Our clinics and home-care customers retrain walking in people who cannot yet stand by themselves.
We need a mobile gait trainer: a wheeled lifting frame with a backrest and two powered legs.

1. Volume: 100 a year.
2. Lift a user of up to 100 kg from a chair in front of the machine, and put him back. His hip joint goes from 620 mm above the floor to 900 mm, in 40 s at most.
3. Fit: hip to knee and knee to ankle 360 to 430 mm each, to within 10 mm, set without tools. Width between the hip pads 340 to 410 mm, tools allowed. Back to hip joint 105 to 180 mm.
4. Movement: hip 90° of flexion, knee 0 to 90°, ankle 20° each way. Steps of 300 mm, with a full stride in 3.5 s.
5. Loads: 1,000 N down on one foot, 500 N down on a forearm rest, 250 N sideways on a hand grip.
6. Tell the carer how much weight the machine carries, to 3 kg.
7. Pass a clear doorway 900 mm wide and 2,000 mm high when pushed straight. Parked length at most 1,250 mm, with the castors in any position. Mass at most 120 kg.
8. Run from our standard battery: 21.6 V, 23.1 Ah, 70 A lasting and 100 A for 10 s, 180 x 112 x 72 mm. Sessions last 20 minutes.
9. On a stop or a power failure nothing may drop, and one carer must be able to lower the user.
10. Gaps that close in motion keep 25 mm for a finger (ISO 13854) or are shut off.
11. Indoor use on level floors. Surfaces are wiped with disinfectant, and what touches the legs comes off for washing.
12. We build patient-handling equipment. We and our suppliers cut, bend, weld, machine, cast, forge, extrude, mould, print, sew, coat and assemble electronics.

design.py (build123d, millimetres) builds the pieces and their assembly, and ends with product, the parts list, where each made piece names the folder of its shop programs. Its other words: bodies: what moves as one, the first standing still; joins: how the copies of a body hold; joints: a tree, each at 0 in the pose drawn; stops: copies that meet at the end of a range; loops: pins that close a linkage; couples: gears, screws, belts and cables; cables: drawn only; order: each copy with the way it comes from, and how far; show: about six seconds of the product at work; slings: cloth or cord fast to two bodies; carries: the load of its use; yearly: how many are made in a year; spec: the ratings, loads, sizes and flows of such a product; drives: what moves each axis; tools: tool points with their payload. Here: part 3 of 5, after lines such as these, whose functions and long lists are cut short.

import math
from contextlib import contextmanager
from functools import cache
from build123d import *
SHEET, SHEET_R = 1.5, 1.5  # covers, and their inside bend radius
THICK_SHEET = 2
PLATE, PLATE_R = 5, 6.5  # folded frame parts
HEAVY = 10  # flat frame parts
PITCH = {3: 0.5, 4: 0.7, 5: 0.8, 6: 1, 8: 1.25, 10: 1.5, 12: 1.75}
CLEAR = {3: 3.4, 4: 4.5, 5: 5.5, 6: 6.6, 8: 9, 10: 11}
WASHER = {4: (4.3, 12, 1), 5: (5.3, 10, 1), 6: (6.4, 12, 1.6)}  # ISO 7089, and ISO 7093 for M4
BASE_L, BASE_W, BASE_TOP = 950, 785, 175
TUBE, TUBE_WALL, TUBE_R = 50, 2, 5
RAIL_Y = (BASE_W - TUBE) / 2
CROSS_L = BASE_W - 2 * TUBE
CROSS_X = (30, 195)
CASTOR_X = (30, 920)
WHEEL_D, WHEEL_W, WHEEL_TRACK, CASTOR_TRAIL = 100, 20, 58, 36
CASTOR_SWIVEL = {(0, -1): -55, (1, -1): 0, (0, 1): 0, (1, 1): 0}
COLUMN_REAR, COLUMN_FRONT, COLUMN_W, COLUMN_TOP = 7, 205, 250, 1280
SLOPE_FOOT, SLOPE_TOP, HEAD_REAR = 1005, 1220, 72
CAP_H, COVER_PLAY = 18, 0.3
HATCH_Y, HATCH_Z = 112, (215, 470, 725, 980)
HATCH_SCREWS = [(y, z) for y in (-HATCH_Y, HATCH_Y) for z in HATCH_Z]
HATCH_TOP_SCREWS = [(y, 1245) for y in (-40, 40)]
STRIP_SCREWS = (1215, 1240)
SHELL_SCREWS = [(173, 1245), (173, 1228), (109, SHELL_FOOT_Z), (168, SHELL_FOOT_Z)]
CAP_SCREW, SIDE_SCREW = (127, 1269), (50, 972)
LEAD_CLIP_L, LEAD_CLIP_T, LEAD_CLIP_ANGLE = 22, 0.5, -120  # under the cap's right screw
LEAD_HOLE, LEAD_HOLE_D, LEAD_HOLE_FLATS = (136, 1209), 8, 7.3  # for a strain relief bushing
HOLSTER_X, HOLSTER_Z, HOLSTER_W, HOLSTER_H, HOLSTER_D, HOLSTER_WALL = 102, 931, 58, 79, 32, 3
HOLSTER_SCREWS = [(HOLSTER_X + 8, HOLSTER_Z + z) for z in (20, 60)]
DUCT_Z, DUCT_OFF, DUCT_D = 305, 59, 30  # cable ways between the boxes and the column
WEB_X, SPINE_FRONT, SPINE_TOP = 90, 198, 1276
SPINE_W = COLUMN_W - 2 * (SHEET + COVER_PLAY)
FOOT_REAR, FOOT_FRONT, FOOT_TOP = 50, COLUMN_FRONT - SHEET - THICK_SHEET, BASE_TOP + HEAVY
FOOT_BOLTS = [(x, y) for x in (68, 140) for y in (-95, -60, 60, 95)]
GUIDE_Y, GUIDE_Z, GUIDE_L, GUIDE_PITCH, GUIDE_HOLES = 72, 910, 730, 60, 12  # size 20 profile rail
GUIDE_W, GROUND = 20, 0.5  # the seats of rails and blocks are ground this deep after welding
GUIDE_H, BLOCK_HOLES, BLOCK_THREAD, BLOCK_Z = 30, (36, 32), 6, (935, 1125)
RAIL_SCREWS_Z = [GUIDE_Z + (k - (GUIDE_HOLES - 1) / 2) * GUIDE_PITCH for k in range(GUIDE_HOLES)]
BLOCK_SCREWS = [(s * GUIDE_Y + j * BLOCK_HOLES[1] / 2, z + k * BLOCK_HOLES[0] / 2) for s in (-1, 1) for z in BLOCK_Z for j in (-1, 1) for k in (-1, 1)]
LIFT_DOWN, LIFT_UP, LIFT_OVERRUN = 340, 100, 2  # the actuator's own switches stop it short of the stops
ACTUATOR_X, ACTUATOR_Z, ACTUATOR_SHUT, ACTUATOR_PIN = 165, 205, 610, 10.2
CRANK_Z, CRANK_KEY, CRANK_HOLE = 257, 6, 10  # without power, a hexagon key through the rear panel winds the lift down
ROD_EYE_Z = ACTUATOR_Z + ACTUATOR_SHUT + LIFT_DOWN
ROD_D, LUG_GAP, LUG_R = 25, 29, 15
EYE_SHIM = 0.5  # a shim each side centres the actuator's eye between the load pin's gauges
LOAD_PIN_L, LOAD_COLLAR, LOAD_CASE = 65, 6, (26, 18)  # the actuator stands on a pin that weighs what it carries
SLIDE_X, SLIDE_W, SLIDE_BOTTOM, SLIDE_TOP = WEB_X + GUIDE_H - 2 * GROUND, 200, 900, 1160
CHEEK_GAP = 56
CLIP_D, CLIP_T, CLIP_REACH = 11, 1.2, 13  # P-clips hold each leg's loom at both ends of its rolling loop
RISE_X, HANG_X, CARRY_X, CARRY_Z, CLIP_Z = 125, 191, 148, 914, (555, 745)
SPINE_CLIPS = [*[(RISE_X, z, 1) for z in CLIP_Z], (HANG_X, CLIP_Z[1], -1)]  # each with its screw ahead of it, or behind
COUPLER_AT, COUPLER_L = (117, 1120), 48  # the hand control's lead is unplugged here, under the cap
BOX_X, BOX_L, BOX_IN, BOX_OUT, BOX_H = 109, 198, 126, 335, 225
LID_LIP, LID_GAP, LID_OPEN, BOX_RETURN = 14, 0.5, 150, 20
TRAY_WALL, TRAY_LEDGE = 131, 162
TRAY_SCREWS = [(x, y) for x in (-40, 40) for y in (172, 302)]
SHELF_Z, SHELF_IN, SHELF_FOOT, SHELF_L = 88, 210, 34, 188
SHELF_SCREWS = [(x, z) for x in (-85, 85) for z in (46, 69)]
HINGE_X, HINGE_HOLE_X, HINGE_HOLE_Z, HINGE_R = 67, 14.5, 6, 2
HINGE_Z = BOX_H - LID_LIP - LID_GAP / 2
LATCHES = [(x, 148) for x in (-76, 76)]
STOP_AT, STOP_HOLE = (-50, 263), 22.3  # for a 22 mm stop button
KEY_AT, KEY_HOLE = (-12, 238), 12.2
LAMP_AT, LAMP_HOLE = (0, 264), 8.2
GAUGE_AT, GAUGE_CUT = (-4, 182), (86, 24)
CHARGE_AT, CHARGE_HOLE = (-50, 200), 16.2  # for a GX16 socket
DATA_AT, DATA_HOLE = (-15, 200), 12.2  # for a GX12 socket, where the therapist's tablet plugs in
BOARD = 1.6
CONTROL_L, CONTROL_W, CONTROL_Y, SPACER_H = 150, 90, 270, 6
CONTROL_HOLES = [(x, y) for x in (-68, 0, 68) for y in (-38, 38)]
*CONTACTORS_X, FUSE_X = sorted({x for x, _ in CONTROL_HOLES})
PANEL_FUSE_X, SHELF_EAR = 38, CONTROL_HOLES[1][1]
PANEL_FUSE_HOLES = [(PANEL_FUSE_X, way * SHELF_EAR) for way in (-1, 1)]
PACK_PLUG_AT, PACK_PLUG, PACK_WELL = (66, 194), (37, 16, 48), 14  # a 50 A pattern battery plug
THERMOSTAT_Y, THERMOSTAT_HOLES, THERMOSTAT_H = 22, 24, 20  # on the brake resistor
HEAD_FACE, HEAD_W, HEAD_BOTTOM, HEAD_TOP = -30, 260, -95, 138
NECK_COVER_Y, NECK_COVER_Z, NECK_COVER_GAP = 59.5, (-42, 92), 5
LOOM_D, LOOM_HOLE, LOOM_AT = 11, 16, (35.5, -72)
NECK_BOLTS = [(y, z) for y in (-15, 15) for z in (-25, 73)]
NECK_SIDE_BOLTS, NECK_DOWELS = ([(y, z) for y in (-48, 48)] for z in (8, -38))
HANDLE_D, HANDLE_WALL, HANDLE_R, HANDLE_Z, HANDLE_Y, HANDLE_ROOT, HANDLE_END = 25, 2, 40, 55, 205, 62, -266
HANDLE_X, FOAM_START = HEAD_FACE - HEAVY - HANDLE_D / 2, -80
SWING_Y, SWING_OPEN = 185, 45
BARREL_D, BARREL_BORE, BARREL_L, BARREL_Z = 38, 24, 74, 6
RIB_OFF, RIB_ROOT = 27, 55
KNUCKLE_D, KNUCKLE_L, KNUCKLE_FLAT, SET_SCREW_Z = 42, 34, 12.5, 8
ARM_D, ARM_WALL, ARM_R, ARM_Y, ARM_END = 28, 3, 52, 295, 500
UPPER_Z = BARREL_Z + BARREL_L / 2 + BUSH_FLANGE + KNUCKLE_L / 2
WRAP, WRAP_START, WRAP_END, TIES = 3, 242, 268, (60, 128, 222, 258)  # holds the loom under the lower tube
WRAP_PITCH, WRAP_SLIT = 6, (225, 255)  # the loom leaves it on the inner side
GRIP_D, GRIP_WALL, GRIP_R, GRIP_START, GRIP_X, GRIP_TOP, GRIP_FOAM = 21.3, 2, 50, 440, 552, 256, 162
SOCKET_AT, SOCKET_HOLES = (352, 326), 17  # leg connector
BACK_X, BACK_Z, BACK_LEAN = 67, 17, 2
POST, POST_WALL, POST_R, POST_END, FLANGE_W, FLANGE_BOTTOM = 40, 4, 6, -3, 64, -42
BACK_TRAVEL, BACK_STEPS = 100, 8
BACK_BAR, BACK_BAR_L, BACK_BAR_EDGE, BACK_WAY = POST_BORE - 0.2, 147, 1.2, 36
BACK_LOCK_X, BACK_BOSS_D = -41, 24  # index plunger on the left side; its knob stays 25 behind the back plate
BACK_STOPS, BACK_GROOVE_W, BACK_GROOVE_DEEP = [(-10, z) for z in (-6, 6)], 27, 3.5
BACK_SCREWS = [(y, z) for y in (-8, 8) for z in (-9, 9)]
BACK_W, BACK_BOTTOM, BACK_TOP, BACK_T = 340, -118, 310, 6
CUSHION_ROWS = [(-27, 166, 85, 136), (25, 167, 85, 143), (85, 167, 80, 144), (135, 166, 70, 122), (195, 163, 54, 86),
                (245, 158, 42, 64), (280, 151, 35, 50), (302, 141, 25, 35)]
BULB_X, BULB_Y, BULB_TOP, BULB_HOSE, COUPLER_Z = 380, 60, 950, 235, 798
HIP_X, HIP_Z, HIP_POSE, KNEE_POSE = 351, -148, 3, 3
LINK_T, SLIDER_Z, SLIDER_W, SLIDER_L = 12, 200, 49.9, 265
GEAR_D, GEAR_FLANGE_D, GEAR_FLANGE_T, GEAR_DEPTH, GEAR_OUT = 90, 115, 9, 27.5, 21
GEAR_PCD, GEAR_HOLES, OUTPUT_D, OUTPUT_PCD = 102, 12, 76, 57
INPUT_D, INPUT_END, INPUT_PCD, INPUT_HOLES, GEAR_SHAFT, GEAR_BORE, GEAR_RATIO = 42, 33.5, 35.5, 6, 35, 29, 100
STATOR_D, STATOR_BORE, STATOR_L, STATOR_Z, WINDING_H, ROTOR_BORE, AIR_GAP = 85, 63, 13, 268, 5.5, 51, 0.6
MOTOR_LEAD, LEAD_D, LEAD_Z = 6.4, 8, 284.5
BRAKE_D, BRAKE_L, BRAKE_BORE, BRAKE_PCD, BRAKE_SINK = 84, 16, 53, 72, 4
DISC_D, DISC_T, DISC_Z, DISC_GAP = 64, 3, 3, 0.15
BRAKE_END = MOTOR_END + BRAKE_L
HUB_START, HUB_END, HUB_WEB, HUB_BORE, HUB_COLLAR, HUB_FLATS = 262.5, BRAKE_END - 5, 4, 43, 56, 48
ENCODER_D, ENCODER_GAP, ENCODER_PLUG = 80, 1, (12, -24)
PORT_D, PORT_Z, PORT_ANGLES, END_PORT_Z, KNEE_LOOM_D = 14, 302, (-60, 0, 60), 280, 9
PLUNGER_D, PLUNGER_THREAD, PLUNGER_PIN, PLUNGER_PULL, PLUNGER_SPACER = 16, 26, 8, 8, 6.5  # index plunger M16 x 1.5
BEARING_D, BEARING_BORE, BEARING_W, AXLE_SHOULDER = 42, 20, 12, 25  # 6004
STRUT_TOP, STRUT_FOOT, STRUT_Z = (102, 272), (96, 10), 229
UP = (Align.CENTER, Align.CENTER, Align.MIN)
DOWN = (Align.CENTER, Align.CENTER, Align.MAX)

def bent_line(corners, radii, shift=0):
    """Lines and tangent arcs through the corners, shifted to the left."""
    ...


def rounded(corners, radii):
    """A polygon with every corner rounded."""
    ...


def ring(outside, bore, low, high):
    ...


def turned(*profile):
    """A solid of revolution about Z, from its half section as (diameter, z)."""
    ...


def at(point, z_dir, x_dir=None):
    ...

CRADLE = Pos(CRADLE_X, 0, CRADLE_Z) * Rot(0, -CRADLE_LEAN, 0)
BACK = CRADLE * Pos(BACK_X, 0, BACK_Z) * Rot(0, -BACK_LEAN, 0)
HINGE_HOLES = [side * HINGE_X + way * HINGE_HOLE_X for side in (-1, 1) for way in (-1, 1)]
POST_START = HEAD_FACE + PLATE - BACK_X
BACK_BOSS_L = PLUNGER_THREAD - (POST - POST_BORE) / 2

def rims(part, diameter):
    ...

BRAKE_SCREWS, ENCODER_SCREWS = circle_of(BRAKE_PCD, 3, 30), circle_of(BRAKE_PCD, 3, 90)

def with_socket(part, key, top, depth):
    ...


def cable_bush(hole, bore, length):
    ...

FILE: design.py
def make_strain_relief():
    with BuildPart() as bushing:
        add(turned((0, -7.2), (LEAD_HOLE_D - 1.8, -7.2), (LEAD_HOLE_D + 1, -1.7), (LEAD_HOLE_D - 0.2, -1.7), (LEAD_HOLE_D - 0.2, 0), (0, 0)))
        Box(2 * LEAD_HOLE_D, LEAD_HOLE_FLATS - 0.2, 20, mode=Mode.INTERSECT)
        Box(2 * LEAD_HOLE_D, 0.3, 7.2, align=DOWN, mode=Mode.SUBTRACT)  # between its halves
        Cylinder(11 / 2, 4.8, align=UP)
        fillet(bushing.edges().group_by(Axis.Z)[-1], 0.8)
        Hole(4 / 2)
    return bushing.part


def make_motor_lead_bush():
    return cable_bush(LEAD_D, MOTOR_LEAD, 5)


def make_port_bush(cable):
    return cable_bush(PORT_D, cable, 4)


def make_port_plug():
    return turned((0, 0.6), (PORT_D + 1, 0.6), (PORT_D + 2, 0), (PORT_D, 0), (PORT_D, -3), (PORT_D + 0.8, -3), (PORT_D - 1, -5), (PORT_D - 3, -5), (PORT_D - 3, -0.6), (0, -0.6))


# ---------------------------------------------------------------- castors, lift and box fittings

def make_tube_plug():
    with BuildPart() as plug:
        with BuildSketch():
            RectangleRounded(TUBE, TUBE, TUBE_R)
        extrude(amount=4)
        fillet(plug.edges().group_by(Axis.Z)[-1], 1.6)
        with BuildSketch():
            RectangleRounded(TUBE - 2 * TUBE_WALL, TUBE - 2 * TUBE_WALL, TUBE_R - TUBE_WALL)
            RectangleRounded(TUBE - 4 * TUBE_WALL, TUBE - 4 * TUBE_WALL, 1, mode=Mode.SUBTRACT)
        extrude(amount=-17)
    return plug.part


CASTOR_H = BASE_TOP - TUBE
HOOD_W, HOOD_TOP = WHEEL_TRACK - WHEEL_W - 2, CASTOR_H - 28


def make_castor_stem():
    return turned((0, 40), (15, 40), (15, HOOD_TOP + 0.3), (50, HOOD_TOP + 0.3), (52, HOOD_TOP + 4), (52, CASTOR_H - 6), (46, CASTOR_H), (12, CASTOR_H), (12, CASTOR_H + 22), (0, CASTOR_H + 22))


def make_castor_hood():
    axle = WHEEL_D / 2
    with BuildPart() as hood:
        with BuildSketch(Plane.XZ):
            with Locations((-CASTOR_TRAIL, axle)):
                Circle(axle - 6)
            add(rounded([(-CASTOR_TRAIL, 12), (14, 22), (26, HOOD_TOP), (-CASTOR_TRAIL - 25, HOOD_TOP)], [5, 20, 3, 5]))
        extrude(amount=HOOD_W / 2, both=True)
        with Locations((0, 0, HOOD_TOP)):
            Cone(HOOD_W / 2 - 1, 26, 13, align=DOWN)
            Cylinder(15.2 / 2, HOOD_TOP - 39.7, align=DOWN, mode=Mode.SUBTRACT)
        with Locations(at((-CASTOR_TRAIL, 0, axle), (0, 1, 0))):
            Cylinder(10.2 / 2, HOOD_W, mode=Mode.SUBTRACT)
            with Locations((0, 0, HOOD_W / 2 + 0.5), (0, 0, -HOOD_W / 2 - WHEEL_W - 0.5)):  # room for the wheels
                Cylinder(axle + 1.5, WHEEL_W, align=UP, mode=Mode.SUBTRACT)
    return hood.part


def make_castor_wheels():
    near, far, rim = (WHEEL_TRACK - WHEEL_W) / 2, (WHEEL_TRACK + WHEEL_W) / 2, WHEEL_D - 6
    half = [(10, near), (rim, near), (rim, far), (rim - 20, far + 2), (0, far + 3)]
    return turned(*half, *[(d, -z) for d, z in reversed(half)])


def make_castor_tyre():
    with BuildPart() as tyre:
        add(ring(WHEEL_D, WHEEL_D - 6, -WHEEL_W / 2, WHEEL_W / 2))
        fillet(tyre.edges().filter_by(GeomType.CIRCLE).group_by(SortBy.RADIUS)[-1], 2.5)
    return tyre.part


def castor_pedal(corners):
    with BuildPart() as pedal:
        with BuildSketch(Plane.XZ):
            add(rounded([(x - CASTOR_TRAIL, z) for x, z in corners], 3))
        extrude(amount=HOOD_W / 2, both=True)
        add(make_castor_hood(), mode=Mode.SUBTRACT)
    return pedal.part


def make_brake_pedal():
    return castor_pedal([(-30, 44), (-30, 80), (-76, 80), (-78, 66), (-56, 48)])


def make_release_pedal():
    return castor_pedal([(-20, 80), (-24, 104), (-46, 100), (-74, 90), (-74, 80)])


def rail_bar(length, play):
    wide, waist, high = GUIDE_W / 2 + play, 7.3 + play, 17.5
    with BuildPart() as bar:
        with BuildSketch(Plane.YZ):
            half = [(wide, -play), (wide, 8), (waist, 10), (waist, 12), (wide, 14), (wide, high + play)]
            Polygon(*half, *[(-y, z) for y, z in reversed(half)], align=None)
        extrude(amount=length / 2, both=True)
    return bar.part


def make_guide_rail():
    with BuildPart() as rail:
        add(rail_bar(GUIDE_L, 0))
        with Locations(*[(z - GUIDE_Z, 0, 17.5) for z in RAIL_SCREWS_Z]):
            CounterBoreHole(3, 4.75, 8.5)
    return rail.part


BLOCK_TAPS = [(j * BLOCK_HOLES[0] / 2, k * BLOCK_HOLES[1] / 2) for j in (-1, 1) for k in (-1, 1)]


def make_guide_block():
    with BuildPart() as block:
        with Locations((0, 0, 4.6)):
            Box(50.5, 44, GUIDE_H - 4.6, align=UP)
            Box(77.5, 42.5, 24, align=UP)  # end caps and seals
        add(rail_bar(80, 0.1), mode=Mode.SUBTRACT)
        with Locations(*[(x, y, GUIDE_H) for x, y in BLOCK_TAPS]):
            Hole(5 / 2, BLOCK_THREAD)
    return block.part


def make_actuator_housing():
    top = ACTUATOR_SHUT - 22
    with BuildPart() as housing:
        with BuildSketch(Plane.XY.offset(18)):  # gearbox
            with Locations((-23, 0)):
                SlotCenterToCenter(46, 52)
        extrude(amount=45)
        fillet(housing.edges().group_by(Axis.Z)[0] + housing.edges().group_by(Axis.Z)[-1], 2.5)
        with BuildSketch(Plane.XZ):  # rear eye
            Circle(14)
            Rectangle(28, 19, align=(Align.CENTER, Align.MIN))
            Circle(ACTUATOR_PIN / 2, mode=Mode.SUBTRACT)
        extrude(amount=14, both=True)
        add(turned((ROD_D + 0.2, 63), (38, 63), (38, top - 14), (41, top - 14), (41, top), (ROD_D + 0.2, top)))
        with Locations(at((-68, 0, CRANK_Z - ACTUATOR_Z), (-1, 0, 0))):  # socket for lowering by hand
            add(with_socket(ring(14, 0, 0, 22), CRANK_KEY, 22, 10))
    return housing.part


def make_actuator_motor():
    with BuildPart() as motor:
        with Locations((-46, 0, 63)):
            Cylinder(23, 92, align=UP)
        fillet(motor.edges().group_by(Axis.Z)[-1], 3)
    return motor.part


def make_actuator_rod():
    with BuildPart() as rod:
        add(turned((0, 63), (ROD_D, 63), (ROD_D, ACTUATOR_SHUT + 10.5), (ROD_D - 4, ACTUATOR_SHUT + 12.5), (0, ACTUATOR_SHUT + 12.5)))
        with Locations(at((0, 0, ACTUATOR_SHUT), (0, 1, 0))):
            Hole(ACTUATOR_PIN / 2)
    return rod.part


HINGE_LEAF = 1.2


def hinge_leaf(way, knuckles):
    with BuildPart() as leaf:
        with Locations((0, way * 2.2, 0)):
            Box(40, 8, HINGE_LEAF, align=(Align.CENTER, Align.MIN if way > 0 else Align.MAX, Align.MIN))
        for x in knuckles:
            with Locations((x, way * 1.2, 0)):
                Box(7.8, 2.4, HINGE_LEAF, align=UP)
            with Locations(at((x, 0, HINGE_R), (1, 0, 0))):
                Cylinder(HINGE_R, 7.8)
        with Locations(at((0, 0, HINGE_R), (1, 0, 0))):  # the pin is fast in the wall's leaf
            Cylinder(1 if way < 0 else 1.05, 40, mode=Mode.ADD if way < 0 else Mode.SUBTRACT)
        with Locations((-HINGE_HOLE_X, way * HINGE_HOLE_Z, HINGE_LEAF), (HINGE_HOLE_X, way * HINGE_HOLE_Z, HINGE_LEAF)):
            Hole(CLEAR[3] / 2)
    return leaf.part


def make_wall_hinge_leaf():
    return hinge_leaf(-1, (-16, 0, 16))


def make_lid_hinge_leaf():
    return hinge_leaf(1, (-8, 8))


def with_ears(size, holes, hole, thickness):
    """A cased unit that is screwed down through two ears."""
    with BuildPart() as unit:
        Box(*size, align=UP)
        fillet(unit.edges().filter_by(Axis.Z), 4)
        with BuildSketch():
            RectangleRounded(min(size[0], 2 * max(x for x, _ in holes) + 4 * hole), 2 * max(y for _, y in holes) + 2.5 * hole, 3)
            with Locations(*holes):
                Circle(hole / 2, mode=Mode.SUBTRACT)
        extrude(amount=thickness)
    return unit.part


BATTERY_Y, BATTERY_H, EAR = sum(y for _, y in TRAY_SCREWS) / len(TRAY_SCREWS), 72, 3


def make_battery():
    with BuildPart() as pack:
        add(with_ears((180, 112, BATTERY_H), [(x, y - BATTERY_Y) for x, y in TRAY_SCREWS], CLEAR[6], EAR))
        with Locations((PACK_PLUG_AT[0], PACK_PLUG_AT[1] - BATTERY_Y, BATTERY_H)):  # its socket, whose sprung contacts grip the plug
            Box(PACK_PLUG[0], PACK_PLUG[1] - 0.04, PACK_WELL, align=DOWN, mode=Mode.SUBTRACT)
    return pack.part


def make_battery_plug():
    with BuildPart() as plug:
        Box(*PACK_PLUG, align=UP)
        with Locations(*[(way * PACK_PLUG[0] / 2, 0, PACK_PLUG[2] - z) for way in (-1, 1) for z in (4, 10, 16)]):  # finger ribs
            Box(3, PACK_PLUG[1], 2)
    return plug.part


RESISTOR_X, RESISTOR_H = TRAY_SCREWS[-1][0], 20
THERMOSTAT_SCREWS = [(way * THERMOSTAT_HOLES / 2, THERMOSTAT_Y) for way in (-1, 1)]


def make_brake_resistor():
    with BuildPart() as resistor:
        add(with_ears((40, 104, RESISTOR_H), [(0, y - BATTERY_Y) for x, y in TRAY_SCREWS if x == RESISTOR_X], CLEAR[6], EAR))
        with Locations(*[(x, y, RESISTOR_H) for x, y in THERMOSTAT_SCREWS]):
            Hole(3 / 2, 5)
    return resistor.part


def make_thermostat():
    with BuildPart() as switch:
        with BuildSketch():
            SlotOverall(THERMOSTAT_HOLES + 8, 9)
            Circle(17 / 2)
            with GridLocations(THERMOSTAT_HOLES, 0, 2, 1):
                Circle(CLEAR[3] / 2, mode=Mode.SUBTRACT)
        extrude(amount=1)
        Cylinder(16 / 2, 12, align=UP)
        with GridLocations(0, 9, 1, 2):  # tabs
            Box(6.3, 0.8, THERMOSTAT_H, align=UP)
    return switch.part

def shelf_unit(size):
    with BuildPart() as unit:
        add(with_ears(size, [(0, way * SHELF_EAR) for way in (-1, 1)], CLEAR[3], EAR))
        with Locations((0, -14, size[2]), (0, 14, size[2])):  # M5 terminals, drawn without their rubber boots
            Cylinder(2.5, 8, align=UP)
    return unit.part


def make_contactor():
    return shelf_unit((40, 56, 48))


def make_main_fuse():
    return shelf_unit((22, 56, 22))


def make_panel_fuse():
    return shelf_unit((16, 50, 18))


def make_stop_button_body():
    return turned((0, -13), (22, -13), (22, 0), (29.5, 0), (29.5, 11), (18.3, 11), (18.3, 4), (0, 4))


def make_stop_button_head():
    with BuildPart() as head:
        add(turned((0, 10), (18, 10), (18, 18), (40, 18), (40, 34), (0, 34)))
        fillet(head.edges().group_by(Axis.Z)[-1], 9)
    return head.part


def make_stop_button_contacts():
    """From the panel's underside; its carrier screws onto the button's neck."""
    with BuildPart() as contacts:
        add(ring(30, 22, -11, 0))
        with Locations((0, 0, -11)):
            Box(30, 30, 5, align=DOWN)
            with GridLocations(10, 0, 2, 1):
                Box(9.7, 38, 34, align=DOWN)
    return contacts.part


GUARD_FLOOR = 1.5


def make_stop_guard():
    return turned((STOP_HOLE, 0), (52, 0), (54, 16), (50, 16), (48, GUARD_FLOOR), (STOP_HOLE, GUARD_FLOOR))


def make_key_switch():
    with BuildPart() as switch:
        add(turned((0, -24), (12, -24), (12, 0), (18, 0), (17, 5), (0, 5)))
        with Locations((0, 0, 5)):
            Box(1.6, 8, 6, mode=Mode.SUBTRACT)
    return switch.part


def make_power_lamp():
    return turned((0, -14), (8, -14), (8, 0), (11.5, 0), (11.5, 1), (9, 2.5), (4, 3), (0, 3))


def make_battery_gauge():
    with BuildPart() as gauge:
        with BuildSketch():
            RectangleRounded(GAUGE_CUT[0] + 8, GAUGE_CUT[1] + 7, 3)
        extrude(amount=2.5)
        with Locations((0, 0, 2.5)):
            Box(GAUGE_CUT[0] - 16, GAUGE_CUT[1] - 8, 1.6, mode=Mode.SUBTRACT)
        with BuildSketch():
            RectangleRounded(GAUGE_CUT[0] - 0.4, GAUGE_CUT[1] - 0.4, 1)
        extrude(amount=-16)
        with BuildSketch(Plane.XZ):  # a sprung catch at each end
            end = GAUGE_CUT[0] / 2
            Polygon((end + 0.5, -SHEET), (-end - 0.5, -SHEET), (0.2 - end, -6), (end - 0.2, -6), align=None)
        extrude(amount=4, both=True)
        with Locations((end - 2, 0, 0), (2 - end, 0, 0)):
            Box(1.4, GAUGE_CUT[1], 16, align=DOWN, mode=Mode.SUBTRACT)
    return gauge.part


def make_panel_socket(size):
    return turned((0, -14), (size, -14), (size, 0), (size + 3, 0), (size + 3, 2), (size, 2), (size, 9), (size - 3, 9), (size - 3, 1), (0, 1))


def make_hand_control():
    with BuildPart() as control:
        with BuildSketch():
            add(rounded([(-22, 0), (22, 0), (22, 92), (-22, 92)], [8, 8, 21, 21]))
        extrude(amount=22, dir=(0, 0, 1))
        fillet(control.edges().group_by(Axis.Z)[-1], 4)
        with Locations(*[(0, y, 22) for y in (18, 36, 54, 72)]):  # keys
            Box(24, 13, 2.4)
        with Locations(at((0, 90, 11), (0, 1, 0))):  # strain relief
            Cone(5, 3, 24, align=UP)
    return control.part


SOCKET_H, SOCKET_EAR = 34, 4


def make_leg_socket():
    with BuildPart() as socket:
        with BuildSketch():
            RectangleRounded(2 * SOCKET_HOLES + 10, 24, 3)
            with Locations((-SOCKET_HOLES, 0), (SOCKET_HOLES, 0)):
                Circle(CLEAR[4] / 2, mode=Mode.SUBTRACT)
        extrude(amount=SOCKET_EAR)
        Box(24, 24, SOCKET_H, align=UP)
        with Locations((0, 0, SOCKET_H)):
            Hole(17 / 2, 10)
    return socket.part


def make_leg_plug():
    return turned((0, -10), (17, -10), (17, 0), (23, 0), (23, 12), (19, 12), (19, 30), (14, 40), (0, 40))


# ---------------------------------------------------------------- grips, loom wrap and air pad

def make_handle_foam():
    length = FOAM_START - HANDLE_END
    with BuildPart() as foam:
        Cylinder(20, length + 6, align=UP)
        fillet(foam.edges().filter_by(GeomType.CIRCLE), 5)
        Cylinder(HANDLE_D / 2, length, align=UP, mode=Mode.SUBTRACT)
    return foam.part


def make_grip_foam():
    length = GRIP_TOP - GRIP_FOAM
    with BuildPart() as foam:
        Cylinder(15, length + 10, align=UP)
        fillet(foam.edges().group_by(Axis.Z)[-1], 13)
        Cylinder(GRIP_D / 2, length, align=UP, mode=Mode.SUBTRACT)
    return foam.part


LOOM_DROP = (ARM_D + LOOM_D) / 2 + 0.5


def round_tube_and_loom(gap, thickness):
    """The section of a band drawn tight round the arm tube and the loom under it."""
    big, small = ARM_D / 2, LOOM_D / 2 + 0.5
    lean = math.degrees(math.asin((big - small) / LOOM_DROP))
    with BuildSketch() as band:
        for out, mode in ((gap + thickness, Mode.ADD), (gap, Mode.SUBTRACT)):
            with BuildLine():
                top = CenterArc((0, 0), big + out, -lean, 180 + 2 * lean)
                low = CenterArc((0, -LOOM_DROP), small + out, 180 + lean, 180 - 2 * lean)
                Line(top @ 1, low @ 0)
                Line(low @ 1, top @ 0)
            make_face(mode=mode)
    return band.sketch


@cache
def make_left_loom_wrap():
    """Along +Y, then round the bend to +X; Z is up."""
    path = Wire(bent_line([(0, WRAP_START), (0, ARM_Y), (WRAP_END, ARM_Y)], ARM_R))
    with BuildPart() as groove:
        extrude(round_tube_and_loom(WRAP - 1, 2), amount=1, both=True)
    with BuildPart() as wrap:
        with BuildSketch(Plane.XZ.offset(-WRAP_START)):
            add(round_tube_and_loom(0, WRAP))
        sweep(path=path)
        shares = [k * WRAP_PITCH / path.length for k in range(1, int(path.length / WRAP_PITCH))]
        with Locations(*[at(path @ share, path % share, Vector(0, 0, 1).cross(path % share)) for share in shares]):
            add(groove.part, mode=Mode.SUBTRACT)
        with Locations((WRAP_SLIT[0], ARM_Y, -LOOM_DROP + 1)):
            Box(WRAP_SLIT[1] - WRAP_SLIT[0], ARM_D, 2 * LOOM_D, align=(Align.MIN, Align.MAX, Align.CENTER), mode=Mode.SUBTRACT)
    return wrap.part


def make_right_loom_wrap():
    return mirror(make_left_loom_wrap(), Plane.XZ)


def make_cable_tie():
    with BuildPart() as tie:
        extrude(round_tube_and_loom(WRAP, 1.2), amount=2.4, both=True)
        with Locations((ARM_D / 2 + WRAP + 3, 0, 0)):
            Box(5, 6, 6)
    return tie.part


def make_air_pad():
    with BuildPart() as pad:
        with Locations((BACK_T, 0, -72)):
            Box(CUSHION_ROWS[0][2], 260, 80, align=(Align.MIN, Align.CENTER, Align.CENTER))
        fillet(pad.edges().filter_by(Axis.X) + pad.edges().group_by(Axis.X)[-1], 10)
        with Locations(*[BACK.inverse() * Pos(BULB_X, side * BULB_Y, BULB_TOP) for side in (-1, 1)]):  # holes for the hoses
            Cylinder(4.05, 30, align=DOWN, mode=Mode.SUBTRACT)
    return pad.part


def make_hand_bulb():
    with BuildPart() as bulb:
        with BuildSketch(Plane.XZ):
            with BuildLine():
                neck = -BULB_HOSE
                Polyline((4, neck - 88), (4, neck - 93), (0, neck - 93), (0, 0), (4, 0), (4, neck + 18), (6, neck + 18), (6, neck))
                Spline((6, neck), (12, neck - 20), (21, neck - 50), (17, neck - 74), (4, neck - 88))
            make_face()
        revolve(axis=Axis.Z)
        with Locations(at((0, 0, neck + 9), (-1, 0, 0))):  # release valve
            Cylinder(2.5, 12, align=UP)
            with Locations((0, 0, 12)):
                Cylinder(5, 4, align=UP)
    return bulb.part


def make_hose_coupler():
    return turned((8, -12), (10, -12), (10, -4), (13, -4), (13, 4), (10, 4), (10, 12), (8, 12))


# ---------------------------------------------------------------- reducer, motor, sensors and strut

def make_reducer_housing():
    with BuildPart() as case:
        with Locations((0, 0, -GEAR_DEPTH)):
            Cylinder(GEAR_D / 2, GEAR_DEPTH + GEAR_OUT - 1, align=UP)
        chamfer(case.edges().filter_by(GeomType.CIRCLE), 0.8)
        Cylinder(GEAR_FLANGE_D / 2, GEAR_FLANGE_T, align=UP)
        with Locations((0, 0, GEAR_FLANGE_T)):
            with PolarLocations(GEAR_PCD / 2, GEAR_HOLES):
                Hole(CLEAR[4] / 2, GEAR_FLANGE_T)
        with BuildSketch(Plane.XY.offset(-0.8 * GEAR_DEPTH)):  # joint of the input cover
            Circle(GEAR_D / 2 + 1)
            Circle(GEAR_D / 2 - 0.4, mode=Mode.SUBTRACT)
        extrude(amount=0.5, mode=Mode.SUBTRACT)
        with Locations((0, 0, -GEAR_DEPTH)):
            with PolarLocations(0.43 * GEAR_D, 6, start_angle=30):  # sunk screws of the cover
                Cylinder(0.035 * GEAR_D, 4, mode=Mode.SUBTRACT)
        with Locations((0, 0, 2)):  # the output turns in here, on its rollers
            Cylinder(OUTPUT_D / 2 + 0.45, GEAR_OUT, align=UP, mode=Mode.SUBTRACT)
        Hole(GEAR_SHAFT / 2 + 0.45)
    return case.part


def make_reducer_output():
    with BuildPart() as disc:
        with Locations((0, 0, 2.3)):
            Cylinder(OUTPUT_D / 2, GEAR_OUT - 2.3, align=UP)
        chamfer(disc.edges().filter_by(GeomType.CIRCLE), 0.5)
        with Locations((0, 0, GEAR_OUT)):
            with PolarLocations(OUTPUT_PCD / 2, GEAR_HOLES):
                Hole(4 / 2, 6)
            Cylinder(GEAR_SHAFT / 2 + 2.5, 2, mode=Mode.SUBTRACT)  # seat of the shaft's seal
        Hole(GEAR_SHAFT / 2 + 0.45)
    return disc.part


def make_reducer_input():
    with BuildPart() as shaft:
        with Locations((0, 0, -INPUT_END)):
            Cylinder(GEAR_SHAFT / 2, INPUT_END + GEAR_OUT + 1, align=UP)
            Cylinder(INPUT_D / 2, INPUT_END - GEAR_DEPTH - 0.4, align=UP)
            with PolarLocations(INPUT_PCD / 2, INPUT_HOLES):
                Cylinder(3 / 2, 9, mode=Mode.SUBTRACT)
        Hole(GEAR_BORE / 2)
        chamfer(shaft.faces().sort_by(Axis.Z)[-1].edges(), 0.5)
    return shaft.part


def make_motor_stator():
    with BuildPart() as stack:
        add(ring(STATOR_D, STATOR_BORE, 0, STATOR_L))
        with PolarLocations(STATOR_BORE / 2, 18):  # slot mouths
            Box(2.4, 1.2, STATOR_L, align=UP, mode=Mode.SUBTRACT)
    return stack.part


def make_motor_windings():
    outside, bore = STATOR_D - 4.4, STATOR_BORE + 2.6
    with BuildPart() as windings:
        for low, tip in ((-WINDING_H, -WINDING_H), (STATOR_L, STATOR_L + WINDING_H)):
            add(ring(outside, bore, low, low + WINDING_H))
            with Locations((0, 0, tip)):
                with PolarLocations((outside + bore) / 4, 18):  # between the coils
                    Box(10, 1, 1.5 * WINDING_H, mode=Mode.SUBTRACT)
    return windings.part


def make_motor_rotor():
    outside = STATOR_BORE - 2 * AIR_GAP
    with BuildPart() as rotor:
        add(ring(outside, ROTOR_BORE, -2, STATOR_L + 2))
        with PolarLocations(outside / 2, 20):  # between the magnets
            Box(5, 0.5, 3 * STATOR_L, mode=Mode.SUBTRACT)
    return rotor.part


def make_brake_body():  # drawn released
    with BuildPart() as body:
        add(ring(BRAKE_D, BRAKE_BORE, 0, BRAKE_L))
        chamfer(rims(body, BRAKE_D), 0.5)
        add(ring(DISC_D + 1, 0, DISC_Z - DISC_GAP, DISC_Z + DISC_T + DISC_GAP), mode=Mode.SUBTRACT)
        with Locations(*[(x, y, BRAKE_L) for x, y in BRAKE_SCREWS]):
            CounterBoreHole(CLEAR[3] / 2, 3, BRAKE_SINK)
        with Locations(*[(x, y, BRAKE_L) for x, y in ENCODER_SCREWS]):
            Hole(3 / 2, 6)
    return body.part


def make_brake_disc():
    with BuildPart() as disc:
        with BuildSketch():
            Circle(DISC_D / 2)
        extrude(amount=DISC_T)
        with BuildSketch():
            Circle(ROTOR_BORE / 2 + 0.02)
            Rectangle(HUB_FLATS + 0.06, DISC_D, mode=Mode.INTERSECT)
        extrude(amount=DISC_T, mode=Mode.SUBTRACT)
    return disc.part


def make_encoder_head():
    with BuildPart() as head:
        with BuildSketch():
            Circle(ENCODER_D / 2)
            with Locations(*ENCODER_SCREWS):
                Circle(3.2 / 2, mode=Mode.SUBTRACT)
        extrude(amount=BOARD)
        with Locations((0, 0), (0, (HUB_FLATS + HUB_BORE) / 4)):  # read chips for the output's magnet and the motor's ring
            Box(5, 5, 1, align=DOWN)
        with Locations((*ENCODER_PLUG, BOARD)):
            Box(12, 6, 4, align=UP)
    return head.part


def make_encoder_ring():
    return ring(HUB_FLATS, HUB_BORE, 0, BRAKE_END - 1 - ENCODER_GAP - HUB_END)


def make_encoder_magnet():
    return ring(8, 0, 0, 2.5)


LIMIT_TIP, LIMIT_L = SLIDER_Z + LINK_T + 1, 40


def make_limit_switch():
    return ring(8, 0, 0, LIMIT_L)


def make_motor_seal():
    with BuildPart() as seal:
        Torus((GEAR_D + 1.2) / 2, 0.75)
    return seal.part


def make_bearing_outer_ring():
    return ring(BEARING_D, 27.2, 0, BEARING_W) - ring(37.5, 0, 0, 0.3) - ring(37.5, 0, BEARING_W - 0.3, BEARING_W)


def make_bearing_inner_ring():
    with BuildPart() as inner:
        add(ring(27, BEARING_BORE, 0, BEARING_W))
        chamfer(rims(inner, BEARING_BORE), 0.6)
    return inner.part


STRUT_L = math.dist(STRUT_TOP, STRUT_FOOT)


def make_strut_casing():
    """Hangs from its pivot along -y."""
    with BuildPart() as casing:
        with Locations((0, -9, 0)):
            Box(64, 66, 29.8)
        with Locations((0, 38, 0)):  # preload adjuster
            Box(44, 28, 22)
        fillet(casing.edges().filter_by(Axis.Z), 3)
        with Locations((0, 31, 0)):  # window under the adjuster's bridge
            Box(24, 8, 22, mode=Mode.SUBTRACT)
        with Locations(at((0, 52, 0), (0, 1, 0))):  # its screw
            add(with_socket(ring(12, 0, 0, 8), 5, 8, 4))
        with Locations(Location((0, -42, 0), (90, 0, 0))):
            Cylinder(13 / 2, 125, align=UP)
        with Locations(Location((0, -30, 0), (90, 0, 0))):
            Cylinder(8.1 / 2, 140, align=UP, mode=Mode.SUBTRACT)
        Hole(8.05 / 2)
    return casing.part


def make_strut_rod():
    with BuildPart() as rod:
        with Locations(Location((0, -90, 0), (90, 0, 0))):
            Cylinder(8 / 2, STRUT_L - 90, align=UP)
        with Locations((0, -STRUT_L, 0)):
            Cylinder(9, 9.8)
            Hole(8.05 / 2)
    return rod.part


def make_strut_washer():
    return ring(16, 6.4, 0, 2)


# ---------------------------------------------------------------- placing, in the order of assembly

PLACES, BODIES, JOINS, ORDER, BOUGHT = {}, {"base": []}, [], [], {}
JOINTS, COUPLES, DRIVES, STOPS, LOOPS, SLINGS, CABLES, TOOLS = [], [], [], [], [], [], [], []
OPEN_STEPS = [ORDER]
FORE, AFT, ABOVE, BELOW = (1, 0, 0), (-1, 0, 0), (0, 0, 1), (0, 0, -1)
SIDES = {"right": -1, "left": 1}
FLIP = Rot(180, 0, 0)


def numbers(vector):
    return [round(v, 3) + 0 for v in vector]


def facing_x(x, y=0, z=0):
    """A plate that stands across the robot: its Z forward, its Y up."""
    return at((x, y, z), FORE, (0, 1, 0))


def facing_y(side, x, y, z):
    """A plate that stands along the robot: its Z toward that side, its Y up."""
    return at((x, y, z), (0, side, 0), (-side, 0, 0))


def join(how, first, *others):
    JOINS.extend([first, other, how] for other in others)


class Link:
    """One body of the robot, with the frame in which its pieces are placed."""

    def __init__(self, body, frame=Location()):
        self.body, self.frame = body, frame

    def within(self, place):
        return Link(self.body, self.frame * place)

    def point(self, *point):
        return numbers((self.frame * Pos(*point)).position)

    def way(self, *way):
        return [round(v, 6) + 0 for v in (self.frame * Pos(*way)).position - self.frame.position]

    def place(self, piece, *places):
        names = []
        for place in places or [Location()]:
            PLACES.setdefault(piece, []).append(self.frame * place)
            names.append(f"{piece}-{len(PLACES[piece])}")
        BODIES.setdefault(self.body, []).extend(names)
        return names

    def step(self, names, way, far):
        """way is a direction, a list of moves from the place outward, or how a soft piece is fitted in place."""
        if isinstance(way, str):
            OPEN_STEPS[-1].append({"put": names, "in_place": way})
        elif isinstance(way, list):
            OPEN_STEPS[-1].append({"put": names, "path": [self.way(*move) for move in way]})
        else:
            OPEN_STEPS[-1].append({"put": names, "from": self.way(*way), "travel": far})

    def put(self, piece, *places, way=None, far=40):
        """Copies in one step. They come along way, or else along their own Z."""
        names = self.place(piece, *places)
        self.step(names, way or Plane(places[0] if places else Location()).z_dir, far)
        return names if len(names) > 1 else names[0]

    def screws(self, kind, size, length, places, far=0):
        piece = f"{kind} screw M{size}x{length}"
        standard = {"Cap": "ISO4762", "Button": "ISO7380", "Sunk": "ISO10642"}[kind]
        BOUGHT[piece] = {"bought": f"{standard} M{size}x{length}", **({"finish": "zinc steel"} if kind == "Button" else {})}
        return self.put(piece, *places, far=far or length + 2)

    @contextmanager
    def group(self, name, way, far):
        """What is put inside is built on the bench first."""
        OPEN_STEPS.append([])
        yield
        steps = OPEN_STEPS.pop()
        OPEN_STEPS[-1].append({"group": name, "steps": steps})
        self.step(["@" + name], way, far)

    def joint(self, name, kind, moves, point, axis, **words):
        JOINTS.append({"name": name, "type": kind, "on": self.body, "moves": moves.body, "at": self.point(*point), "axis": self.way(*axis), **words})


def heads(points, z, up=True):
    """Screws along Z with their heads at z."""
    return [Pos(x, y, z) * (Location() if up else FLIP) for x, y in points]


def clinch(link, sheet, size, places, **words):
    """Self-clinching nuts: pressed home, they squeeze the sheet into their undercut."""
    join("press", sheet, *link.put(f"Clinch nut M{size}", *places, **words))


def washed(link, kind, size, length, places):
    """Screws on washers; the places lie on the work."""
    link.put(f"Washer M{size}", *places, far=5)
    link.screws(kind, size, length, [place * Pos(0, 0, WASHER[size][2]) for place in places])


# Castor stems, set screws, shoulder screws and all screws of the lift and the legs that have no lock nut are set with thread-locker.
SEATED = {f"{side} {axis}": 84 for side in SIDES for axis in ("hip", "knee")}
BOARDING = {**SEATED, **{f"{side} knee": 70 - KNEE_POSE for side in SIDES}}  # so the heels pass the base rails as the arms open
base = Link("base")
carriage = Link("carriage")
cradle, back = carriage.within(CRADLE), Link("backrest", BACK)


def build_base():
    level = BASE_TOP - TUBE / 2
    rails = [base.put("Base rail", Pos(0, -RAIL_Y, level))]
    tubes = base.put("Cross tube", *[at((x, -CROSS_L / 2, level), ABOVE, (0, 1, 0)) for x in CROSS_X], far=60)
    rails.append(base.put("Base rail", Pos(0, RAIL_Y, level), far=60))
    for tube in tubes:
        join("weld", tube, *rails)
    join("weld", base.put("Deck plate", Pos(0, 0, BASE_TOP - HEAVY)), *tubes, *rails)
    for rail, side in zip(rails, (-1, 1)):
        join("weld", rail, *base.put("Castor boss", *[Pos(x, side * RAIL_Y, CASTOR_H) for x in CASTOR_X], way=BELOW, far=60))
    for rail, side in zip(rails, (-1, 1)):
        join("press", rail, *[base.put("Tube plug", at((x, side * RAIL_Y, level), way, (0, 1, 0))) for x, way in ((0, AFT), (BASE_L, FORE))])  # their ribs are drawn flat
    for (end, side), swivel in CASTOR_SWIVEL.items():
        name = f"{('rear', 'front')[end]} {'right' if side < 0 else 'left'}"
        stem = base.within(Pos(CASTOR_X[end], side * RAIL_Y, 0))
        hood = Link(f"{name} castor", stem.frame * Rot(0, 0, swivel))
        wheel = Link(f"{name} wheel", hood.frame * at((-CASTOR_TRAIL, 0, WHEEL_D / 2), (0, 1, 0)))
        names = stem.place("Castor stem") + hood.place("Castor hood") + wheel.place("Castor wheels") + wheel.place("Castor tyre", *heads([(0, 0)], WHEEL_TRACK / 2), *heads([(0, 0)], -WHEEL_TRACK / 2))
        base.step(names + hood.place("Brake pedal") + hood.place("Release pedal"), BELOW, 40)
        stem.joint(f"{name} swivel", "hinge", hood, (0, 0, HOOD_TOP), ABOVE)
        hood.joint(f"{name} wheel", "hinge", wheel, (-CASTOR_TRAIL, 0, WHEEL_D / 2), (0, 1, 0))


def fit_clips(link, places):
    link.put("Loom clip", *places, far=15)
    link.screws("Button", 4, 6, [place * Pos(CLIP_REACH, 0, 2 * CLIP_T) for place in places], far=20)


def build_lift():
    with base.group("mast", ABOVE, 40):
        foot, spine = base.put("Mast foot", Pos(0, 0, BASE_TOP)), base.put("Spine")
        join("weld", foot, spine, *base.put("Actuator lug", *[facing_y(-1, ACTUATOR_X, y, ACTUATOR_Z) for y in (-LUG_GAP / 2, LUG_GAP / 2 + HEAVY)], way=FORE, far=80))
        ends = SLIDE_BOTTOM - LIFT_DOWN - LIFT_OVERRUN - HEAVY, SLIDE_TOP + LIFT_UP + LIFT_OVERRUN
        join("weld", spine, *base.put("Lift stop", *[Pos(WEB_X, 0, z) for z in ends], way=FORE, far=130))
    base.screws("Cap", 10, 20, heads(FOOT_BOLTS, FOOT_TOP))
    clip = at((COUPLER_AT[0], PLATE - SPINE_W / 2, COUPLER_AT[1]), (0, 1, 0), AFT)
    fit_clips(base, [clip])
    base.put("Lead coupler", clip * at((0, 0, CLIP_D / 2 + CLIP_T), (0, 1, 0)), far=COUPLER_L)
    for side in (-1, 1):
        fit_clips(base, [at((x, side * (SPINE_W / 2 - PLATE), z), (0, -side, 0), (way, 0, 0)) for x, z, way in SPINE_CLIPS])
        rail = base.within(at((WEB_X - GROUND, side * GUIDE_Y, GUIDE_Z), FORE, ABOVE))
        rail.put("Guide rail", far=130)
        rail.screws("Cap", 5, 16, heads([(z - GUIDE_Z, 0) for z in RAIL_SCREWS_Z], 9))
        for z in BLOCK_Z:
            carriage.put("Guide block", at((WEB_X - GROUND, side * GUIDE_Y, z), FORE, ABOVE), way=ABOVE, far=COLUMN_TOP + 50 - z)
    with base.group("lift unit", FORE, 130):
        with base.group("slide", FORE, 40):
            slide = carriage.put("Slide plate", facing_x(SLIDE_X, 0, (SLIDE_BOTTOM + SLIDE_TOP) / 2))
            cheeks = carriage.put("Cheek", *[facing_y(-1, 0, y, 0) for y in (-CHEEK_GAP / 2, CHEEK_GAP / 2 + HEAVY)], way=FORE)
            neck = cradle.put("Neck plate", facing_x(HEAD_FACE - 2 * HEAVY))
            for cheek in cheeks:
                join("weld", cheek, slide, neck)
        join("press", neck, *cradle.put("Neck dowel", *[facing_x(HEAD_FACE - 2 * HEAVY, y, z) for y, z in NECK_DOWELS], far=25))
        for side in (-1, 1):
            fit_clips(carriage, [at((CARRY_X, side * (CHEEK_GAP / 2 + HEAVY), CARRY_Z), (0, side, 0), FORE)])
        pin = Pos(ACTUATOR_X, 0, ACTUATOR_Z)
        housing, motor, rod = base.place("Actuator housing", pin) + base.place("Actuator motor", pin) + carriage.place("Actuator rod", pin * Pos(0, 0, LIFT_DOWN))
        base.step([housing, motor, rod], BELOW, 300)
        carriage.put("Rod spacer", *[facing_y(side, ACTUATOR_X, side * ROD_D / 2, ROD_EYE_Z) for side in (-1, 1)], way=ABOVE, far=60)
        carriage.screws("Cap", 10, 90, [facing_y(-1, ACTUATOR_X, -CHEEK_GAP / 2 - HEAVY, ROD_EYE_Z)])
        carriage.put("Lock nut M10", facing_y(1, ACTUATOR_X, CHEEK_GAP / 2 + HEAVY, ROD_EYE_Z), far=20)
    washed(carriage, "Cap", 5, 16, [facing_x(SLIDE_X + HEAVY, y, z) for y, z in BLOCK_SCREWS])
    base.put("Eye shim", *[facing_y(side, ACTUATOR_X, side * (LUG_GAP / 2 - EYE_SHIM), ACTUATOR_Z) for side in (-1, 1)], way=FORE, far=60)
    base.put("Load pin", facing_y(1, ACTUATOR_X, LUG_GAP / 2 + HEAVY, ACTUATOR_Z), way=[(0, LOAD_PIN_L + 1, 0), (100, 0, 0)])
    base.put("Lock nut M10", facing_y(-1, ACTUATOR_X, -LUG_GAP / 2 - HEAVY, ACTUATOR_Z), far=20)
    base.joint("lift", "slide", carriage, (SLIDE_X, 0, sum(BLOCK_Z) / 2), ABOVE, range=[-LIFT_DOWN, LIFT_UP], after=SEATED)
    DRIVES.append({"joint": "lift", "by": [housing, rod], "rated": 3000, "peak": 3000, "speed": 10, "brake": True})  # it has no brake, but its screw locks itself


def build_column_covers():
    with base.group("slot strip", ABOVE, COLUMN_TOP - BASE_TOP):
        clinch(base, base.put("Slot strip", facing_x(FOOT_FRONT)), 4, [facing_x(FOOT_FRONT, 0, z) * FLIP for z in STRIP_SCREWS], far=5)
    base.screws("Button", 4, 10, [facing_x(FOOT_FRONT + THICK_SHEET, 0, BASE_TOP + HEAVY / 2)])
    with base.group("column sleeve", ABOVE, COLUMN_TOP - BASE_TOP + 10):
        shell = base.put("Column shell")
        for side in (-1, 1):
            heel = Pos(COLUMN_REAR + SHEET, side * (COLUMN_W / 2 - SHEET), (HATCH_Z[0] + HATCH_Z[-1]) / 2)
            rail = base.put("Hatch rail", heel * Rot(90 + 90 * side, 0, 0), way=AFT, far=30)
            join("weld", shell, rail)
            clinch(base, rail, 4, [facing_x(COLUMN_REAR + 2 * SHEET, side * HATCH_Y, z) for z in HATCH_Z], far=5)
        base.screws("Button", 4, 10, [facing_y(-1, SIDE_SCREW[0], -COLUMN_W / 2, SIDE_SCREW[1])])
        base.put("Lock nut M4", facing_y(1, SIDE_SCREW[0], SHEET - COLUMN_W / 2, SIDE_SCREW[1]), far=15)
    base.screws("Button", 4, 6, [facing_x(COLUMN_FRONT, 0, z) for z in STRIP_SCREWS])
    base.put("Rear panel", way=AFT, far=80)
    base.screws("Button", 4, 6, [facing_x(COLUMN_REAR, y, z) * FLIP for y, z in HATCH_SCREWS])
    base.put("Hatch spacer", *[facing_x(HEAD_REAR + SHEET, y, z) for y, z in HATCH_TOP_SCREWS], way=ABOVE, far=50)
    base.screws("Button", 4, 20, [facing_x(HEAD_REAR, y, z) * FLIP for y, z in HATCH_TOP_SCREWS])
    base.put("Column cap", Pos(0, 0, COLUMN_TOP))
    lip = COLUMN_W / 2 + COVER_PLAY + SHEET
    base.put("Lead clip", facing_y(-1, CAP_SCREW[0], -lip, CAP_SCREW[1]) * Rot(0, 0, LEAD_CLIP_ANGLE), far=10)
    for side, seat in ((-1, lip + LEAD_CLIP_T), (1, lip)):
        base.screws("Button", 4, 6, [facing_y(side, x, side * COLUMN_W / 2, z) for x, z in SHELL_SCREWS])
        base.screws("Button", 4, 8, [facing_y(side, CAP_SCREW[0], side * seat, CAP_SCREW[1])])
    join("snap", shell, base.put("Strain relief", facing_y(-1, LEAD_HOLE[0], -COLUMN_W / 2, LEAD_HOLE[1])))
    side = base.within(facing_y(-1, HOLSTER_X, -COLUMN_W / 2, HOLSTER_Z))
    holster = side.put("Holster")
    side.screws("Button", 4, 10, heads([(x - HOLSTER_X, z - HOLSTER_Z) for x, z in HOLSTER_SCREWS], HOLSTER_WALL))
    join("rests", side.put("Hand control", Pos(0, HOLSTER_WALL, 6), way=(0, 1, 0), far=90), holster)


NEAR_BOX, FAR_BOX = (base.within(Pos(BOX_X, 0, BASE_TOP) * Rot(0, 0, turn)) for turn in (180, 0))


def fit_on_panel(lid, piece, point, size, top=0):
    lid.put(piece, Pos(*point, top))
    lid.put(f"Panel nut M{size}", *heads([point], -SHEET, False))


def build_box(box, name):
    with box.group(f"{name} box", ABOVE, 240):
        tray = box.put("Box tray")
        wall, end = box.put("Box wall", way=(0, 1, 0), far=220), box.put("Box end", facing_x(BOX_L / 2 - SHEET, BOX_IN))
        join("weld", tray, wall, end)
        join("weld", wall, end)
        clinch(box, tray, 4, heads(LATCHES, BOX_H - 2 * SHEET, False), way=[(0, 0, -10), (0, 40, 0), (0, 0, 40)])
        clinch(box, wall, 3, [facing_y(-1, x, BOX_OUT - SHEET, HINGE_Z - HINGE_HOLE_Z) for x in HINGE_HOLES], far=5)
    if name == "battery":
        pack = box.put("Battery", Pos(0, BATTERY_Y, SHEET), far=230)
        washed(box, "Cap", 6, 16, heads(TRAY_SCREWS, SHEET + EAR))
    else:
        box.put("Brake resistor", Pos(RESISTOR_X, BATTERY_Y, SHEET), far=230)
        washed(box, "Cap", 6, 16, heads([point for point in TRAY_SCREWS if point[0] == RESISTOR_X], SHEET + EAR))
        washed(box, "Cap", 6, 12, heads([point for point in TRAY_SCREWS if point[0] != RESISTOR_X], SHEET))
        case = box.within(Pos(RESISTOR_X, BATTERY_Y, SHEET + RESISTOR_H))
        case.put("Thermostat", Pos(0, THERMOSTAT_Y, 0), far=210)
        case.screws("Button", 3, 5, heads(THERMOSTAT_SCREWS, 1))
    join("press", tray, *box.put("Duct bush", *[facing_y(1, way * DUCT_OFF, TRAY_WALL + SHEET, DUCT_Z - BASE_TOP) for way in (-1, 1)], far=20))
    with box.group(f"{name} shelf", [(0, -5, 0), (0, 0, 200)], 0):
        shelf, holes = box.put("Box shelf"), [(x, CONTROL_Y + y) for x, y in CONTROL_HOLES + PANEL_FUSE_HOLES * (name == "battery")]
        clinch(box, shelf, 3, heads(holes, SHELF_Z - THICK_SHEET, False), far=5)
        clinch(box, shelf, 4, [facing_y(-1, x, BOX_OUT - SHEET - THICK_SHEET, z) for x, z in SHELF_SCREWS], far=5)
        if name == "battery":
            for piece, x in (*[("Contactor", x) for x in CONTACTORS_X], ("Panel fuse", PANEL_FUSE_X), ("Main fuse", FUSE_X)):
                box.put(piece, Pos(x, CONTROL_Y, SHELF_Z))
            box.screws("Cap", 3, 8, heads(holes, SHELF_Z + EAR))
        else:
            box.put("Board spacer", *heads(holes, SHELF_Z))
            box.put("Controller board", Pos(0, CONTROL_Y, SHELF_Z + SPACER_H))
            box.screws("Cap", 3, 12, heads(holes, SHELF_Z + SPACER_H + BOARD))
    box.screws("Button", 4, 6, [facing_y(1, x, BOX_OUT, z) for x, z in SHELF_SCREWS])
    if name == "battery":  # the plug is held by its sprung contacts
        join("press", pack, box.put("Battery plug", Pos(*PACK_PLUG_AT, SHEET + BATTERY_H - PACK_WELL), far=180))
    lid = Link(f"{name} lid", box.frame * Pos(0, 0, BOX_H))
    with box.group(f"{name} lid", ABOVE, 60):
        sheet = lid.put(f"{name.title()} lid")
        clinch(lid, sheet, 3, [facing_y(-1, x, BOX_OUT - SHEET, HINGE_Z + HINGE_HOLE_Z - BOX_H) for x in HINGE_HOLES], far=5)
        if name == "battery":
            lid.put("Stop guard", Pos(*STOP_AT))
            button, knob = lid.within(Pos(*STOP_AT, GUARD_FLOOR)), Link("stop button", lid.frame * Pos(*STOP_AT, GUARD_FLOOR))
            pair = button.place("Stop button body") + knob.place("Stop button head")
            button.step(pair, ABOVE, 40)
            lid.put("Stop button contacts", Pos(*STOP_AT, -SHEET), way=BELOW)
            fit_on_panel(lid, "Key switch", KEY_AT, 12)
            fit_on_panel(lid, "Power lamp", LAMP_AT, 8)
            join("snap", sheet, lid.put("Battery gauge", Pos(*GAUGE_AT)))
        else:
            fit_on_panel(lid, "Charger socket", CHARGE_AT, 16)
            fit_on_panel(lid, "Data socket", DATA_AT, 12)
    for x in (-HINGE_X, HINGE_X):
        fixed = box.within(facing_y(1, x, BOX_OUT, HINGE_Z))
        moving = Link(lid.body, fixed.frame)
        fixed.step(fixed.place("Wall hinge leaf") + moving.place("Lid hinge leaf"), ABOVE, 20)
        for leaf, way in ((fixed, -1), (moving, 1)):
            leaf.screws("Button", 3, 5, heads([(side * HINGE_HOLE_X, way * HINGE_HOLE_Z) for side in (-1, 1)], HINGE_LEAF))
    latches = {f"{name} latch {k}": 12 * 360 for k in (1, 2)}
    for (latch, turns), point in zip(latches.items(), LATCHES):
        screw = Link(latch, lid.frame)
        screw.put("Thumb screw", Pos(*point))
        box.joint(latch, "screw", screw, (*point, BOX_H), ABOVE, pitch=PITCH[4], range=[0, turns], comes_out=True)
    box.joint(f"{name} lid", "hinge", lid, (0, BOX_OUT + HINGE_R, HINGE_Z), AFT, range=[0, LID_OPEN], holds_by="hand", after=latches)
    if name == "battery":
        button.joint("stop button", "slide", knob, (0, 0, 10), BELOW, range=[0, 6], holds_by=pair)
    return lid


def handed(side, z=0, thickness=0):
    """A flat piece drawn for the left side lies upside down on the right."""
    return Pos(0, 0, z) if side > 0 else Pos(0, 0, z + thickness) * FLIP


def barrel_place(side):
    return Pos(0, side * SWING_Y, BARREL_Z) * Rot(0, 0, -90 * side)

def build_crosshead():
    with cradle.group("crosshead", FORE, 350):
        head = cradle.put("Crosshead", facing_x(HEAD_FACE - HEAVY))
        barrels, handles = {}, {}
        for side in (-1, 1):
            ribs = cradle.put("Hinge rib", *[Pos(0, side * SWING_Y, 0) * handed(side, BARREL_Z + way * RIB_OFF - HEAVY / 2, HEAVY) for way in (-1, 1)], way=FORE, far=60)
            barrels[side] = cradle.put("Hinge barrel", barrel_place(side), way=(0, side, 0))
            handles[side] = cradle.put("Push handle", handed(side, HANDLE_Z), way=AFT)
            join("weld", head, *ribs, handles[side])
            join("weld", barrels[side], *ribs)
            join("weld", head, carriage.put("Neck cover", facing_y(-1, 0, side * (NECK_COVER_Y + THICK_SHEET / 2) + THICK_SHEET / 2, 0), way=AFT))
    cradle.screws("Cap", 10, 20, [facing_x(HEAD_FACE, y, z) for y, z in NECK_SIDE_BOLTS])
    for side in (-1, 1):
        barrel = cradle.within(barrel_place(side))
        join("press", barrels[side], *[barrel.put("Hinge bush", *heads([(0, 0)], way * BARREL_L / 2, way > 0), far=25) for way in (-1, 1)])
        join("glue", handles[side], cradle.put("Handle foam", at((FOAM_START, side * HANDLE_Y, HANDLE_Z), AFT), far=200))
        join("press", head, cradle.put("Loom bush", facing_x(HEAD_FACE, side * LOOM_AT[0], LOOM_AT[1]), far=20))
    return head


def fit_plunger(name, seat, way=ABOVE):
    """Gives its pin."""
    pin = Link(f"{name} lock pin", seat.frame)
    body, lock = seat.place("Plunger body") + pin.place("Plunger pin")
    seat.step([body, lock], way, 40)
    seat.joint(f"{name} lock", "slide", pin, (0, 0, 0), ABOVE, range=[0, PLUNGER_PULL], holds_by=[body, lock])
    return lock


def build_backrest():
    fixed = cradle.within(Pos(BACK_X, 0, BACK_Z))
    with fixed.group("back post", FORE, 40):
        flange = cradle.put("Back flange", facing_x(HEAD_FACE))
        post = fixed.put("Back post", Pos(POST_START, 0, 0), way=FORE)
        join("weld", post, flange, fixed.put("Plunger boss", facing_y(1, BACK_LOCK_X, POST / 2, 0)))
    cradle.screws("Cap", 10, 25, [facing_x(HEAD_FACE + PLATE, y, z) for y, z in NECK_BOLTS])
    with fixed.group("back frame", FORE, BACK_BAR_L + 10):
        bar = Link(back.body, fixed.frame).put("Back bar", facing_y(-1, 0, 0, 0))
        plate = back.put("Back plate", facing_x(0))
        back.screws("Sunk", 6, 20, [facing_x(BACK_T, y, z) for y, z in BACK_SCREWS])
    fixed.screws("Button", 5, 6, [facing_y(-1, x, -POST / 2, z) for x, z in BACK_STOPS])
    way = [(0, 0, PLUNGER_THREAD + PLUNGER_PULL + 2), (-12, 0, 0), (0, 0, 200)]  # out of its boss, then forward to pass the arm's hinge barrel
    lock = fit_plunger("back", fixed.within(facing_y(1, BACK_LOCK_X, POST / 2 + BACK_BOSS_L, 0)), way)
    fixed.joint("back depth", "slide", back, (BACK_LOCK_X, 0, 0), FORE, range=[0, BACK_TRAVEL], holds_by=[lock, bar], after={"back lock": PLUNGER_PULL})
    return plate


LEVER_Z = UPPER_Z - KNUCKLE_L / 2
